Hello,

We sell fittings to boat and motor-home owners, and many of them ask for a cheap, decent way to keep the house battery in place. Please design a battery tray with a clamp bar for one Group 27 lead-acid battery. We expect to sell 30,000 a year. Price decides the sale, so this is a cheap product.

The battery base measures 306 x 173 mm and the battery weighs up to 30 kg. Lids stand 195 to 220 mm above the base, depending on the make. They are 173 mm wide and flat across the middle of their length, with the posts near the ends.

The tray goes on a flat deck and is fitted from above, as nobody can reach underneath. It may take up 370 x 250 mm of floor, and nothing may stand more than 300 mm above the deck in use. For shipping we want it under 500 g without deck fixings.

It must hold the battery against a 400 N pull in any direction, with no more than 25 mm of movement. Owners change the battery themselves, without tools. They will accept a check for tightness once a season, but not more often.

It lives with salt water, battery acid and some sun. With the battery in and the boat level, it must keep in 0.3 litre of spilled acid. No loose part may short the battery if it falls across the posts.

Our plant has sheet-metal presses, welding, a machine shop and plastic moulding presses. Regular suppliers bring us castings, wire forms, rubber parts, extruded and pultruded stock, and fasteners.

Regards,
Purchasing

# The design

**What the battery asks of the tray**

The upward pull sets the clamp. 400 N shared by two sides is 200 N a side. The preload can be less, as the battery's weight helps to keep it on its seat: 67 N a side is enough from 28 kg up, as 2 × 67 + 28 × 9.8 = 408 N. A lighter battery, or any battery once the preload has faded, may lift slightly against the bar. The clamp must follow 25 mm of lid height. Sideways and lengthwise pulls can go into the walls of the pan, low down. A sideways pull at mid-height also tips a 28 kg battery, 220 mm high, against the bar: (400 × 110 − 28 × 9.8 × 86.5) / 173 = 117 N on one side, less than the 200 N above.

Acid and salt rule out plain steel. The rule about shorting the posts rules out bare metal for anything the owner handles. That points to plastic, which creeps, so stresses that last for years must stay low.

**Where the clamp pulls**

| Choice | Taken | Alternative | Why it loses |
|---|---|---|---|
| Direction of the bar | Across, rods 200 mm apart | Along the battery | Rods about 343 mm apart need a much longer bar. End sockets bring the tray to about 362 mm, nearly all the length allowed |
| Anchorage | Sockets outside the long walls | Rods through the floor | Every hole is a leak, and nobody can reach below |
| Tightening | Knob on a standing rod | Bolt turning in a threaded socket | 25 mm of travel plus 13 mm of thread needs 38 mm of depth, more than the 34 mm wall |
| Rod | Glass-filled PP round a glass-fibre core | Stainless steel | A conductor near the posts, and it needs a separate catch to hold it up |
| Pan | Injection moulded | Thermoformed sheet | Sheet cannot form a socket with a ledge inside, so brackets would be added |

**A pan that stays whole**

The pan is 329 x 186 mm over the rim and 34 mm high, with 3 mm end walls and a 2.5 mm floor that nothing pierces. At the height where the battery stands, the pocket is 320 x 177 mm. The case has about 14 mm of free play lengthwise and 4 mm across.

Three ribs hold the battery 6.5 mm above the floor. The space under it takes about 0.3 litre, and filling to the rim gives about 0.4.

The walls lean outward by 3 degrees, so the case touches them near the foot. A 400 N pull on an end wall then acts 6.5 mm above the floor and bends the 2.5 mm floor at the wall's foot: 400 × 6.5 / (173 × 2.5² / 6) = 14 MPa, for a short time.

Four tabs outside the long walls take the deck screws, on 224 x 205 mm centres. At 100 N each, a tab 4 mm thick and about 35 mm wide at its root sees 100 × 9.2 / (35 × 4² / 6) = 10 MPa.

**Keeping the clamp force off a thin floor**

Each rod pulls up 13.5 mm outside the edge of the battery. If the battery pressed only on ribs far from the socket, the floor between would bend. So the outer ribs bend outward in a V at mid-length, and behind each V the floor swells to a 34 mm long seat at rib height. The battery now presses right beside the socket. Between the tabs the long walls thicken toward their foot, which also stiffens them there.

**Rods that stand up by themselves**

On the highest lid, the bar's bearing ring is 9 + 220 + 7 = 236 mm above the deck. The rod tip stands at 258 mm, which leaves 22 mm for the knob.

The rod goes in from below. Its 17 x 14 mm head pulls on a 4 mm ledge in the socket, over about 100 mm²: 200 / 100 = 2 MPa. The head slides in a rectangular sleeve, so the rod cannot turn with the knob.

Unheld, the rod would drop 26 mm to the deck. Its tip would then be at 232 mm, below the ring on a high lid, and the knob could not start. A spring tongue in the shank therefore clicks over the socket. It is 18 mm long and bends about 0.7 mm on the way through, a strain of 3 × 0.9 × 0.7 / 18² = 0.6%.

A solid 12 mm shank would cool slowly and sink. Round a 5 mm core the plastic is 3.5 mm thick.

**Thread and knob**

A 7/16-14 UNC thread is coarse enough for plastic, and its lead angle of 3.3 degrees holds by friction. With friction of 0.2, the thread and the bearing face together act at about 3 mm: 67 N × 3 mm = 0.2 N m, easy on a 34 mm knob. At half that friction they act at about 1.7 mm, and 0.2 N m gives 118 N. On a plain knob, a firm 1.5 N m gives about 500 N, or 880 N at the lower friction. On the highest lid the knob holds about 20 mm of thread.

The price is slow removal: 22 to 47 mm of rod at 1.81 mm a turn is 12 to 26 turns a knob.

**A bar that bends over the lid's edges**

A flat lid carries the bar at its edges, so the span sees 200 × 13.5 = 2,700 N mm. A 12 x 4.5 mm strip with a spine 4.5 mm wide and 10.5 mm high has a second moment of area of about 1,940 mm⁴: 2,700 × 9.25 / 1,940 = 13 MPa.

The spine slopes down to a ring round each hole. Its toe widens and sweeps in with a 12 mm radius, because stress peaks there: an estimated 18 to 29 MPa at 200 N, against about 20 MPa that the material bears for years. Most of that range is too high, so the lasting pull must stay well below 200 N. The toe is to be tested. Lips 175 mm apart hang outside the 173 mm lid and stop the bar and lid shifting sideways on each other.

**Materials and processes at 30,000 sets**

| Piece | Material | Process | What it asks of the shape |
|---|---|---|---|
| Tray, 1 | PP | Injection moulding, fed under the floor | Ribs and seats cored from below; sockets and tabs formed along the draw, without slides |
| Rod, 2 | PP-GF30 | Injection moulding lying down round the core; thread cut on a lathe | Drafted head, slit along the draw, centre hole in the tip |
| Rod core, 2 | Pultruded GRP | Sawn from sanded stock | Plain ends |
| Clamp bar, 1 | PP-GF30 | Injection moulding, gated at the end of a pad | Parting at the lid face, toe cored from below, weld lines kept out of the span |
| Knob, 2 | PP-GF30 | Injection moulding on an unscrewing core | Through thread, lobes cored from below |

The parts under the highest lasting stress are glass-filled. The pan stays unfilled, which is cheaper and tougher. Moulding the rod's long thread in two halves would leave a seam along it, so I accept a lathe operation on 60,000 rods.

Bought parts are four 1/4 in stainless pan-head screws with washers of 16 mm at most, bagged with the tray.

**From bench to boat**

1. Put both rods into the sockets from below, slide the bar on and run the knobs on. The set is packed like this, with the rods down.
2. Screw the tray to the deck.
3. Pull both rods up until they click, then take off the knobs and the bar.
4. Set the battery on the ribs and seats.
5. Slide the bar down the rods, lips down. A funnel under each hole finds the rod tip.
6. Run both knobs down and tighten them in turn.

**Check against the brief**

| Target | Verdict |
|---|---|
| Battery base, lids of 195 to 220 mm | Met: 306 x 173 mm goes into 320 x 177 mm, with about 20 mm of thread held at the highest lid. On about 4,000 mm² of rib, 30 kg gives 30 × 9.8 / 4,000 = 0.07 MPa |
| 370 x 250 mm of floor | Met: 329 x 222 mm over the tabs, and 234 mm wide over the knobs |
| 300 mm high in use | Met: 259 mm, over the knobs on the highest lid |
| Under 500 g | Met: 425 g without screws; the pan's floor and walls are about half of it |
| 400 N in any direction | Not met yet: the sums above leave room for short pulls, but a firm turn of a plain knob may crack the toe of the bar. Each knob must first get its slip at 0.2 N m; then short pulls are to be tested |
| 25 mm of movement | Free play is about 14 mm lengthwise; movement under load to be tested |
| 0.3 litre kept in | Met: about 0.4 litre to the rim, on the level |
| No tools to change the battery | Met: two knobs, turned by hand, free the bar |
| No short across the posts | Met: rods, bar and knobs are all insulators, and the steel screws are in the deck before the battery arrives |
| Fitted from above on a flat deck | Met: four screws go down through the open tabs |
| Salt water, acid, sun | PP suits the first two; carbon black in the resin is for the sun. To be tested |
| Tight for a season | Not shown: even once the knobs slip, the sockets see up to 5 MPa against about 4. To be tested once they are thicker |
| Cheap | Not costed: material, moulds and lathe work have to be priced before release |

Weak spots, all still open:

- **Fading preload.** Small spots at the sockets, estimated at 6 to 8.5 MPa with 200 N a side, lie above the 4 MPa or so that PP bears for years. At 118 N they still see up to 8.5 × 118 / 200 = 5 MPa. The socket walls must be thickened at these spots until 118 N gives no more than 4 MPa, which isn't in the model yet. The knobs need tightening each season.
- **Overtightening.** A firm 1.5 N m on a plain knob may crack the toe of the bar and let the battery loose, as 880 N gives up to 29 × 880 / 200 = 128 MPa. The knobs in the model are still plain; before release, each must slip on tightening at 0.2 N m at most, which holds the toe to 29 × 118 / 200 = 17 MPa at the lower friction. The slip has to be tested wet and dry, as less friction means more pull, and it adds a plastic piece to each knob.
- **Crowned lids.** A lid touching only at mid-span would give 200 × 100 × 9.25 / 1,940 = 95 MPa, above the 80 MPa or so that the material bears briefly, and could break the bar. It suits flat lids only, such as the brief describes. The bar must carry a warning that says so, which the model still lacks.

design.py (build123d, millimetres) builds the pieces and their assembly, and ends with product, the parts list, where each made piece names the folder of its shop programs. Its other words: bodies: what moves as one, the first standing still; joins: how the copies of a body hold; joints: a tree, each at 0 in the pose drawn; after: joints that move first; holds_by: the pair that keeps a setting, or hand, or load; stops: copies that meet at the end of a range; order: each copy with the way it comes from, and how far; show: about six seconds of the product at work; stands: false if it is held, hung or bolted down; mounted: what a wall, door or bench holds; comes_out: pulls right out; limbs: a latch, tab or flap that bends as part of its piece; carries: the load of its use; yearly: how many are made in a year; spec: the ratings, loads, sizes and flows of such a product; tools: tool points with their payload.

FILE: design.py
"""Battery tray with a screw-down clamp bar, for one Group 27 battery."""
from math import radians, tan

from build123d import *


tray_resin = "PP"
clamp_resin = "PP-GF30"  # rods, bar and knobs stay under load for years, so their PP is glass-filled
core_stock = "pultruded GRP"

# Tray; the pocket is 320 x 177 at the rib tops and takes the base of a BCI Group 27 case
tray_l, tray_w, tray_h = 329, 186, 34  # over the rim
wall, floor_t, wall_draft = 3, 2.5, 3
corner_r, pocket_r, foot_r, floor_r, edge_r, root_r = 6, 4.5, 3, 2, 0.8, 0.8
draft, core_draft = 1, 0.5
rib_w, rib_h, rib_x, rib_y = 7, 6.5, 137, 46  # width at the root, height, centres of the ends, outer ribs
vee_x, vee_y, vee_r = 44, 73, 6
groove_w = 3  # cores each rib from below
swell_l, seat_l, seat_y = 80, 34, 79  # behind each V the floor swells to a seat at rib height, so that the battery stands beside the socket
slots, slot_w, slot_step, slot_gap = 9, 2.5, 6.5, 5  # core the swell from below, and leave webs in line with the sleeve's walls
tab_x, tab_t = 112, 4
screw_y, tab_r, tab_flank = 102.5, 10, 37  # tab_r holds at the rim's level, before the draft
root_y = tray_w / 2 - 3 * wall  # tabs and sockets grow out of the wall from here
screw_hole = 7  # for 1/4 in pan-head deck screws on washers of 16 at most

# Sockets
rod_y = 100
collar_w, collar_h, collar_y, collar_r = 23, 9, 109.5, 1.5
sleeve_w, sleeve_y = 22, 109
ledge_t, ledge_chamfer = 4, 0.3  # the rod's head pulls against it
play = 0.5

# Rod
thread_d, pitch = 11.1, 25.4 / 14  # 7/16-14 UNC, here it is cut on the lathe
crest_d, thread_play = 11, 0.25  # crests of class 2A, and play off the rod's pitch diameter, for the knob's moulded thread
rod_l, shank_d, shank_l = 232, 12, 153
tip_chamfer, tip_crown, run_out = 1.2, 0.3, 3
centre_d = 2  # centre hole in the tip, for cutting the thread
core_d, core_l = 5, 227  # the rod is too thick to mould solid, so it is moulded round a sanded glass-fibre core
head_w, head_h, neck_r = 17, 4, 0.4
head_in, head_out = 7.5, 6.5  # the head reaches further toward the battery, which shortens its lever on the wall
tongue_t, tongue_l, slit_w = 1.5, 18, 1.2  # a spring tongue in the shank clicks over the collar and keeps the rod up
barb_w, barb_h, barb_land, barb_ramp, barb_play = 3, 0.8, 0.6, 4, 0.3
barb_z = head_h + ledge_t + barb_play

# Clamp bar; the lips are 175 apart and take the lid of a BCI Group 27 case
bar_t, span_w, blend_r = 4.5, 12, 14
pad_l, pad_y0, pad_y1, pad_r0, pad_r1 = 83, 83, 110, 7, 3
spine_t, spine_h, spine_top_y, spine_foot_y = 4.5, 10.5, 77, 87
toe_w, toe_r = 10, 12  # the spine's ramp widens and sweeps into the ring, where the bar is bent most
flute_w, flute_h, flutes = 2.5, 4, ((72, 87), (91, 96))  # core the toe from below, from y to y on both sides of the lip
ring_d, ring_h = 19.5, 2.5
hole_d, funnel = 11.6, 1.5  # a funnel under each hole finds the rod's tip
lip_l, lip_y, lip_t, lip_h = 79, 87.5, 3, 16
gusset_t, gusset_y = 2.5, 98
gusset_x = 12

# Knob
knob_d, grip_h, grip_r = 34, 9, 3
knob_h = 23
hub_d, lead_in, mouth = 18.5, 0.4, 1
lobes, scallop_r, scallop_at, scallop_edge_r = 3, 9, 19, 0.6
lobe_wall = 2  # the lobes are cored from below
knob_z, knob_turn = 201, 30

# Travels: the rods stand on the deck until they are pulled up, once, and click; their tips then stand at 258, and lids of 195 to 220 are clamped
rod_lift = tray_h - ledge_t - head_h
bar_z = shank_l - funnel + (shank_d - hole_d) / 2
knob_gap = knob_z - bar_z - bar_t - ring_h
lid_h = 200
bar_lift = floor_t + rib_h + lid_h - rod_lift - bar_z

tab_places = [Rot(Z=turn) * Pos(X=x) for turn in (0, 180) for x in (-tab_x, tab_x)]


def slope(angle):
    return tan(radians(angle))


def level(shapes, z):
    return shapes.filter_by_position(Axis.Z, z - 0.01, z + 0.01)


def rib_plan(width):
    """One straight rib, and two that bend outward toward the sockets."""
    with BuildSketch() as plan:
        with BuildLine() as path:
            FilletPolyline((-rib_x, rib_y), (-vee_x, rib_y), (0, vee_y), (vee_x, rib_y), (rib_x, rib_y), radius=vee_r)
        SlotArc(path.wire(), width)
        mirror(about=Plane.XZ)
        SlotCenterToCenter(2 * rib_x, width)
    return plan.sketch


def tab_column():
    """A tab's outline, drafted from the rim down to the deck."""
    with BuildPart() as column:
        with BuildSketch(Plane.XY.offset(tray_h)):
            with BuildLine():
                tip = CenterArc((0, screw_y), tab_r, tab_flank, 180 - 2 * tab_flank)
                root_x = (tip @ 0).X + ((tip @ 0).Y - root_y) * slope(tab_flank)
                Polyline(tip @ 1, (-root_x, root_y), (root_x, root_y), tip @ 0)
            make_face()
        extrude(amount=-tray_h, taper=wall_draft)
    return column.part


def over_tab():
    """The room over a tab."""
    # It leaves a buttress on the leaning wall, so that the tab draws without a slide
    rim, out = tray_w / 2, screw_y + 2 * tab_r
    with BuildPart() as room:
        with BuildSketch(Plane.YZ) as side:
            Polygon((rim, tray_h), (rim + (tray_h - tab_t) * slope(core_draft), tab_t), (out, tab_t), (out, tray_h), align=None)
            fillet(side.vertices().group_by(Axis.Y)[0].sort_by(Axis.X)[0], root_r)
        extrude(amount=tab_x, both=True)
    return room.part


def tab():
    with BuildPart() as part:
        add(tab_column())
        add(over_tab(), mode=Mode.SUBTRACT)
        with Locations((0, screw_y, tab_t)):
            Hole(screw_hole / 2)
    return part.part


def socket():
    """A collar at the rim on a square sleeve, both blended into the wall."""
    with BuildPart() as part:
        for width, reach, top, depth in ((collar_w, collar_y, tray_h, collar_h), (sleeve_w, sleeve_y, tray_h - collar_h, tray_h - collar_h)):
            with BuildSketch(Plane.XY.offset(top)) as plan:
                with Locations((0, root_y)):
                    Rectangle(width, reach - root_y, align=(Align.CENTER, Align.MIN))
                    Rectangle(2 * width, tray_w / 2 - play / 2 - root_y, align=(Align.CENTER, Align.MIN))
                fillet(plan.vertices().filter_by_position(Axis.X, -collar_w / 2, collar_w / 2), collar_r)
            extrude(amount=-depth, taper=core_draft)
    return part.part


def socket_bore():
    """The rod's head slides in it, one way round only, and cannot turn."""
    with BuildPart() as room:
        with BuildSketch(Plane.XY.offset(tray_h - ledge_t)), Locations((0, rod_y + (head_out - head_in) / 2)):
            RectangleRounded(head_w + play, head_in + head_out + play, root_r)
        extrude(amount=ledge_t - tray_h, taper=-core_draft)
        with BuildSketch(Plane.XY.offset(tray_h - ledge_t)), Locations((0, rod_y)):
            Circle((shank_d + play) / 2)
        extrude(amount=ledge_t)
        chamfer(room.edges(Select.LAST).filter_by(GeomType.CIRCLE).filter_by(lambda edge: edge.is_closed).sort_by(Axis.Z)[0], ledge_chamfer)
    return room.part


def pocket():
    with BuildPart() as room:
        with BuildSketch(Plane.XY.offset(tray_h)):
            RectangleRounded(tray_l - 2 * wall, tray_w - 2 * wall, pocket_r)
        extrude(amount=floor_t - tray_h, taper=wall_draft)
        fillet(room.edges().group_by(Axis.Z)[0], floor_r)
    return room.part


def behind_vee(gap, end_y):
    """The floor from gap beyond the middle line of a V out to end_y."""
    with BuildSketch() as plan:
        Polygon((0, vee_y + gap), (vee_x, rib_y + gap), (vee_x, end_y), (-vee_x, end_y), (-vee_x, rib_y + gap), align=None)
    return plan.sketch


def swell():
    """Rises gently to the seat, from both sides and from the V."""
    wall_y = tray_w / 2 - wall
    with BuildPart() as part:
        for z, length, start in ((floor_t, swell_l, rib_y), (floor_t + rib_h, seat_l, seat_y)):
            with BuildSketch(Plane.XY.offset(z)), Locations((0, wall_y)):
                Rectangle(length, wall_y - start, align=(Align.CENTER, Align.MAX))
        loft()
        extrude(behind_vee(0, tray_w), amount=tray_h, mode=Mode.INTERSECT)
    return part.part


def swell_slots():
    with BuildPart() as room:
        with BuildSketch():
            with GridLocations(slot_step, 0, slots, 1):
                Rectangle(slot_w, tray_w)
            add(behind_vee(slot_gap, tray_w / 2 - wall - floor_r), mode=Mode.INTERSECT)
        extrude(amount=rib_h + floor_t, taper=draft)
        add(Pos(Z=-floor_t) * swell(), mode=Mode.INTERSECT)
    return room.part


def grooves():
    with BuildPart() as room:
        with BuildSketch():
            add(rib_plan(groove_w))
        extrude(amount=rib_h, taper=wall_draft)
        with PolarLocations(0, 2):
            add(swell_slots())
    return room.part


def make_tray():
    with BuildPart() as tray:
        with BuildSketch(Plane.XY.offset(tray_h)):
            RectangleRounded(tray_l, tray_w, corner_r)
        extrude(amount=-tray_h, taper=wall_draft)
        fillet(tray.edges().group_by(Axis.Z)[0], foot_r)
        with BuildSketch(Plane.XY.offset(tray_h)):  # between the tabs the long walls thicken toward their foot
            Rectangle(2 * tab_x, tray_w)
        extrude(amount=-tray_h, taper=core_draft)
        with Locations(tab_places):
            add(tab())
        with PolarLocations(0, 2):
            add(socket())
            add(socket_bore(), mode=Mode.SUBTRACT)
        add(pocket(), mode=Mode.SUBTRACT)
        rim = tray.faces().sort_by(Axis.Z)[-1]
        fillet(rim.inner_wires().sort_by(SortBy.LENGTH)[-1].edges(), edge_r)
        with BuildSketch(Plane.XY.offset(floor_t)):
            add(rib_plan(rib_w))
        extrude(amount=rib_h, taper=wall_draft)
        fillet(level(tray.edges(), floor_t + rib_h), edge_r)
        floor = level(tray.faces(), floor_t).sort_by(SortBy.AREA)[-1]
        fillet(floor.inner_wires().edges(), root_r)
        with PolarLocations(0, 2):
            add(swell())
        add(grooves(), mode=Mode.SUBTRACT)
    return tray.part


def make_rod_core():
    with BuildPart() as core:
        Cylinder(core_d / 2, core_l, align=(Align.CENTER, Align.CENTER, Align.MIN))
    return core.part


def rod_blank():
    """Stands on its head, with the battery toward -y. The shank ends in a shoulder, on which the bar rests while the tray is empty."""
    r, shank_r = crest_d / 2, shank_d / 2
    with BuildPart() as rod:
        with BuildSketch(Plane.XZ, mode=Mode.PRIVATE) as head:
            Rectangle(head_w, 2 * head_h, align=(Align.CENTER, Align.MIN))
        for reach in (head_in, -head_out):
            extrude(head.sketch, amount=reach, taper=core_draft)
        split(bisect_by=Plane.XY.offset(head_h), keep=Keep.BOTTOM)  # the seat is flat
        fillet([edge for edge in rod.edges() if abs((edge % 0).Z) > 0.9 and abs(edge.center().Y) > shank_r], root_r)
        with BuildSketch(Plane.XZ):
            tip_z = rod_l - tip_crown
            with BuildLine():
                Polyline((0, head_h), (shank_r, head_h), (shank_r, shank_l), (r, shank_l + shank_r - r), (r, tip_z - tip_chamfer),
                         (r - tip_chamfer, tip_z), (0, rod_l), close=True)
            make_face()
        revolve(axis=Axis.Z)
        fillet(level(rod.faces(), head_h)[0].inner_wires().edges(), neck_r)
        with BuildSketch(Plane.XZ, mode=Mode.PRIVATE) as slit:
            with Locations((shank_r - tongue_t - slit_w / 2, barb_z + (tongue_l - slit_w) / 2)):
                SlotOverall(tongue_l + slit_w, slit_w, rotation=90)
            with Locations((shank_r - tongue_t - slit_w / 2, barb_z)):
                Rectangle(shank_r, slit_w, align=(Align.MIN, Align.MAX))
        with BuildSketch(Plane.XZ), Locations((shank_r, barb_z)):
            Polygon((-play, 0), (barb_h, 0), (barb_h, barb_land), (-play, barb_land + barb_ramp), align=None)
        extrude(amount=barb_w / 2, both=True, taper=draft)
        extrude(slit.sketch, amount=shank_r, both=True, taper=-core_draft, mode=Mode.SUBTRACT)
        add(make_rod_core(), mode=Mode.SUBTRACT)
    return rod.part


def make_rod():
    with BuildPart() as rod:
        add(rod_blank())
        with Locations((0, 0, rod_l)):
            Cone(0, centre_d, centre_d / slope(30), mode=Mode.SUBTRACT)
    return rod.part


def spine():
    """Runs from ring to ring."""
    ring_z, top, end_y = bar_t + ring_h, bar_t + spine_h, rod_y - hole_d / 2
    with BuildPart() as part:
        with BuildSketch(Plane.XY.offset(bar_t)) as plan:
            side = [(toe_w / 2, -end_y), (spine_t / 2, -spine_top_y), (spine_t / 2, spine_top_y), (toe_w / 2, end_y)]
            Polygon(*side, *[(-x, -y) for x, y in side], align=None)
            fillet(plan.vertices().filter_by_position(Axis.Y, -spine_foot_y, spine_foot_y), toe_r)
        extrude(amount=spine_h, taper=draft)
        with BuildSketch(Plane.YZ) as ramp:
            Polygon((spine_top_y, top), (spine_foot_y, ring_z), (rod_y, ring_z), (rod_y, top), align=None)
            fillet(ramp.vertices().group_by(Axis.Y)[0].sort_by(Axis.X)[0], toe_r)
            mirror(about=Plane.YZ)
        extrude(amount=toe_w, both=True, mode=Mode.SUBTRACT)
    return part.part


def bar_holes():
    """All that the pins under the bar form."""
    with BuildPart() as room:
        with BuildSketch():
            for start, end in flutes:
                with GridLocations(0, start + end, 1, 2):
                    SlotOverall(end - start, flute_w, rotation=90)
        extrude(amount=flute_h, taper=draft)
        with BuildSketch(Plane.XY.offset(funnel)) as throat, GridLocations(0, 2 * rod_y, 1, 2):
            Circle(hole_d / 2)
        extrude(amount=bar_t + ring_h - funnel, taper=draft)
        extrude(throat.sketch, amount=-funnel, taper=-45)
    return room.part


def make_bar():
    """The face that lies on the battery's lid is z = 0."""
    with BuildPart() as bar:
        with BuildSketch() as plan:
            Rectangle(span_w, 2 * pad_y0)
            with GridLocations(0, pad_y0 + pad_y1, 1, 2):
                Rectangle(pad_l, pad_y1 - pad_y0)
            for x, y, r in ((span_w / 2, pad_y0, blend_r), (pad_l / 2, pad_y0, pad_r0), (pad_l / 2, pad_y1, pad_r1)):
                fillet([v for v in plan.vertices() if abs(abs(v.X) - x) + abs(abs(v.Y) - y) < 0.01], r)
        extrude(amount=bar_t, taper=draft)
        fillet(bar.edges().group_by(Axis.Z)[-1], edge_r)
        add(spine())
        fillet(level(bar.edges(), bar_t).filter_by(lambda edge: 1 < abs(edge.center().X) < toe_w / 2 and abs(edge.center().Y) < rod_y), root_r)
        with BuildSketch(Plane.XY.offset(bar_t / 2)), GridLocations(0, 2 * rod_y, 1, 2):
            Circle(ring_d / 2)
        extrude(amount=bar_t / 2 + ring_h, taper=draft)
        with PolarLocations(0, 2):
            add(lip())
        add(bar_holes(), mode=Mode.SUBTRACT)
    return bar.part


def lip():
    """Hangs beside the lid's edge, braced by four gussets."""
    lean = lip_h * slope(draft)
    with BuildPart() as part:
        with BuildSketch(), Locations((0, lip_y)):
            Rectangle(lip_l, lip_t, align=(Align.CENTER, Align.MIN))
        extrude(amount=-lip_h, taper=draft)
        end_x = (lip_l - gusset_t) / 2
        for x in (-end_x, -gusset_x, gusset_x, end_x):
            with BuildSketch(), Locations((x, lip_y)):
                Rectangle(gusset_t, gusset_y - lip_y, align=(Align.CENTER, Align.MIN))
            with BuildSketch(Plane.XY.offset(-lip_h)), Locations((x, lip_y + lean)):
                Rectangle(gusset_t - 2 * lean, lip_t - 2 * lean, align=(Align.CENTER, Align.MIN))
            loft()
    return part.part


def make_knob():
    """Stands on its hub, one lobe toward +x."""
    under = knob_h - grip_h
    with BuildPart() as knob:
        with BuildSketch(Plane.XY.offset(under)):
            Circle(knob_d / 2)
        extrude(amount=grip_h, taper=draft)
        fillet(knob.edges().group_by(Axis.Z)[-1], grip_r)
        with BuildSketch(Plane.XY.offset(under)), PolarLocations(scallop_at, lobes, 180 / lobes):
            Circle(scallop_r)
        extrude(amount=grip_h, taper=-draft, mode=Mode.SUBTRACT)
        scallops = knob.edges(Select.NEW)
        fillet(scallops - level(scallops, under), scallop_edge_r)
        with BuildSketch(Plane.XY.offset(under)):
            Circle(knob_d / 2 - lobe_wall)
            with PolarLocations(scallop_at, lobes, 180 / lobes):
                Circle(scallop_r + lobe_wall, mode=Mode.SUBTRACT)
        extrude(amount=grip_h - grip_r, taper=draft, mode=Mode.SUBTRACT)
        fillet(level(knob.edges(Select.LAST), knob_h - grip_r), root_r)
        with BuildSketch():
            Circle(hub_d / 2)
        extrude(amount=knob_h - lobe_wall, taper=-draft)
        with Locations((0, 0, knob_h)):
            Hole(thread_d / 2)
        for z, size in ((0, lead_in), (knob_h, mouth)):
            chamfer(level(knob.edges(), z).filter_by(GeomType.CIRCLE).filter_by(lambda edge: abs(edge.radius - thread_d / 2) < 0.01), size)
    return knob.part


rod_thread = {"male": True, "d": thread_d, "pitch": pitch, "from": [0, 0, rod_l], "to": [0, 0, shank_l + run_out]}
knob_thread = {"male": False, "d": thread_d, "pitch": pitch, "from": [0, 0, 0], "to": [0, 0, knob_h]}

if __name__ == "__main__":
    tray, rod, rod_core, bar, knob = make_tray(), make_rod(), make_rod_core(), make_bar(), make_knob()
    assembly = Compound(children=[
        Location((0, 0, 0)) * tray,  # Tray-1
        Location((0, -rod_y, 0), (0, 0, 180)) * rod,  # Rod-1
        Location((0, rod_y, 0)) * rod,  # Rod-2
        Location((0, -rod_y, 0)) * rod_core,  # Rod core-1
        Location((0, rod_y, 0)) * rod_core,  # Rod core-2
        Location((0, 0, bar_z)) * bar,  # Clamp bar-1
        Location((0, -rod_y, knob_z), (0, 0, knob_turn)) * knob,  # Knob-1
        Location((0, rod_y, knob_z), (0, 0, knob_turn)) * knob,  # Knob-2
    ])

up = [0, 0, 1]
rod_load = 200  # N, half of the 400 that a boat's battery restraint must hold
degrees_per_mm = 360 / pitch
knob_down, knob_off = -knob_gap * degrees_per_mm, (rod_l - knob_z) * degrees_per_mm
knob_tight = (bar_lift - knob_gap) * degrees_per_mm
slit_x, tongue_root = shank_d / 2 - tongue_t - slit_w / 2, barb_z + tongue_l
catch_bend = 3.5  # degrees; the ledge's hole bends the tongue by 2.4
ends = ((1, "near", -rod_y), (2, "far", rod_y))

product = {
    "name": "Battery tray with clamp bar, Group 27",
    "yearly": 30000,
    "pieces": {
        "Tray": {"folder": "tray", "material": tray_resin, "finish": "black plastic"},
        "Rod": {"folder": "rod", "material": clamp_resin, "finish": "black plastic", "threads": [rod_thread]},
        "Rod core": {"folder": "rod_core", "material": core_stock, "finish": "black plastic"},
        "Clamp bar": {"folder": "bar", "material": clamp_resin, "finish": "black plastic"},
        "Knob": {"folder": "knob", "material": clamp_resin, "finish": "black plastic", "threads": [knob_thread]},
    },
    "bodies": {"tray": ["Tray-1"], "near rod": ["Rod-1", "Rod core-1"], "far rod": ["Rod-2", "Rod core-2"],
               "bar": ["Clamp bar-1"], "near knob": ["Knob-1"], "far knob": ["Knob-2"]},
    "joins": [[f"Rod-{n}", f"Rod core-{n}", "overmould"] for n, end, y in ends],
    "limbs": [{"name": f"{end} catch", "of": f"Rod-{n}", "box": [[slit_x, -shank_d / 2, barb_z - slit_w / 2], [shank_d, shank_d / 2, tongue_root]],
               "at": [(shank_d - tongue_t) / 2 * y / rod_y, y, tongue_root], "axis": [0, y / rod_y, 0], "range": [0, catch_bend]} for n, end, y in ends],
    "joints": [
        # The deck stops the rods at 0. On the way up the ledge's hole presses the catch in; at the top it rests on the collar until a finger frees it
        {"name": "near rod", "type": "slide", "on": "tray", "moves": "near rod", "at": [0, -rod_y, tray_h], "axis": up, "range": [0, rod_lift], "holds_by": ["Rod-1", "Tray-1"],
         "after": {"near catch": catch_bend}},
        {"name": "far rod", "type": "slide", "on": "tray", "moves": "far rod", "at": [0, rod_y, tray_h], "axis": up, "range": [0, rod_lift], "holds_by": ["Rod-2", "Tray-1"],
         "after": {"far catch": catch_bend, "near rod": rod_lift}},
        # The bar slides on both rods, and once set it is held between the battery's lid and the knobs
        {"name": "bar", "type": "slide", "on": "near rod", "moves": "bar", "at": [0, -rod_y, bar_z], "axis": up, "range": [0, rod_l - bar_z], "comes_out": True, "holds_by": "hand",
         "after": {"near knob": knob_off, "far knob": knob_off}},
        # Thread friction alone keeps the setting: the lead angle is 3.3 degrees
        *[{"name": f"{end} knob", "type": "screw", "on": f"{end} rod", "moves": f"{end} knob", "at": [0, y, knob_z], "axis": up, "pitch": pitch,
           "range": [knob_down, knob_off], "comes_out": True} for n, end, y in ends],
    ],
    "stops": [
        *[{"joint": f"{end} rod", "at": rod_lift, "between": [f"Rod-{n}", "Tray-1"]} for n, end, y in ends],
        *[{"joint": f"{end} knob", "at": knob_down, "between": [f"Knob-{n}", "Clamp bar-1"]} for n, end, y in ends],
        {"joint": "bar", "at": 0, "between": ["Clamp bar-1", "Rod-1"]},
    ],
    "order": [
        {"put": ["Tray-1"]},
        *[{"group": f"{end} rod", "steps": [{"put": [f"Rod core-{n}"]}, {"put": [f"Rod-{n}"], "from": up, "travel": core_l + 5}]}
          for n, end, y in ends],  # moulded round its core
        *[{"put": [f"@{end} rod"], "from": [0, 0, -1], "travel": rod_l + 5} for n, end, y in ends],
        {"put": ["Clamp bar-1"], "from": up, "travel": rod_l - bar_z + lip_h + 5},
        {"put": ["Knob-1", "Knob-2"], "from": up, "travel": rod_l - knob_z + 5},
    ],
    "show": [
        {"move": {"near catch": catch_bend, "far catch": catch_bend}, "seconds": 0.2},
        {"move": {"near rod": rod_lift, "far rod": rod_lift}, "seconds": 1.1},
        {"move": {"near catch": 0, "far catch": 0}, "seconds": 0.2},
        {"move": {"bar": bar_lift}, "seconds": 1},
        {"move": {"near knob": knob_tight, "far knob": knob_tight}, "seconds": 2},
        {"move": {"near knob": 0, "far knob": 0}, "seconds": 1.5},
    ],
    "stands": False,
    "mounted": ["Tray-1"],  # by four screws and washers, which come with it and are not drawn
    "carries": [{"on": ["Tray-1"], "newtons": 300}],  # the battery, on the ribs, with the deck under the whole floor
    "spec": {
        # The height is with the rods down, as it is packed; in use it is rod_lift more
        "size": [tray_l, None, rod_l], "grams": 425, "volts": 12, "watts_lost": 0,  # the volts are the battery's; the tray carries no current
        "mates": [["Tray-1", "BCI Group 27 case"], ["Clamp bar-1", "BCI Group 27 lid"], ["Tray-1", f"holes {2 * tab_x} x {2 * screw_y:g}"]],
        "swap": {"pull": up, "grip": "Clamp bar-1", "release": "near knob", "live": False, "tools": False},  # both knobs come off to free the bar
        # The bar's load comes from the lid, at the two ends of the span
        "loads": [*[{"joint": f"{end} rod", "newtons": rod_load} for n, end, y in ends], {"joint": "bar", "newtons": 2 * rod_load}],
    },
}
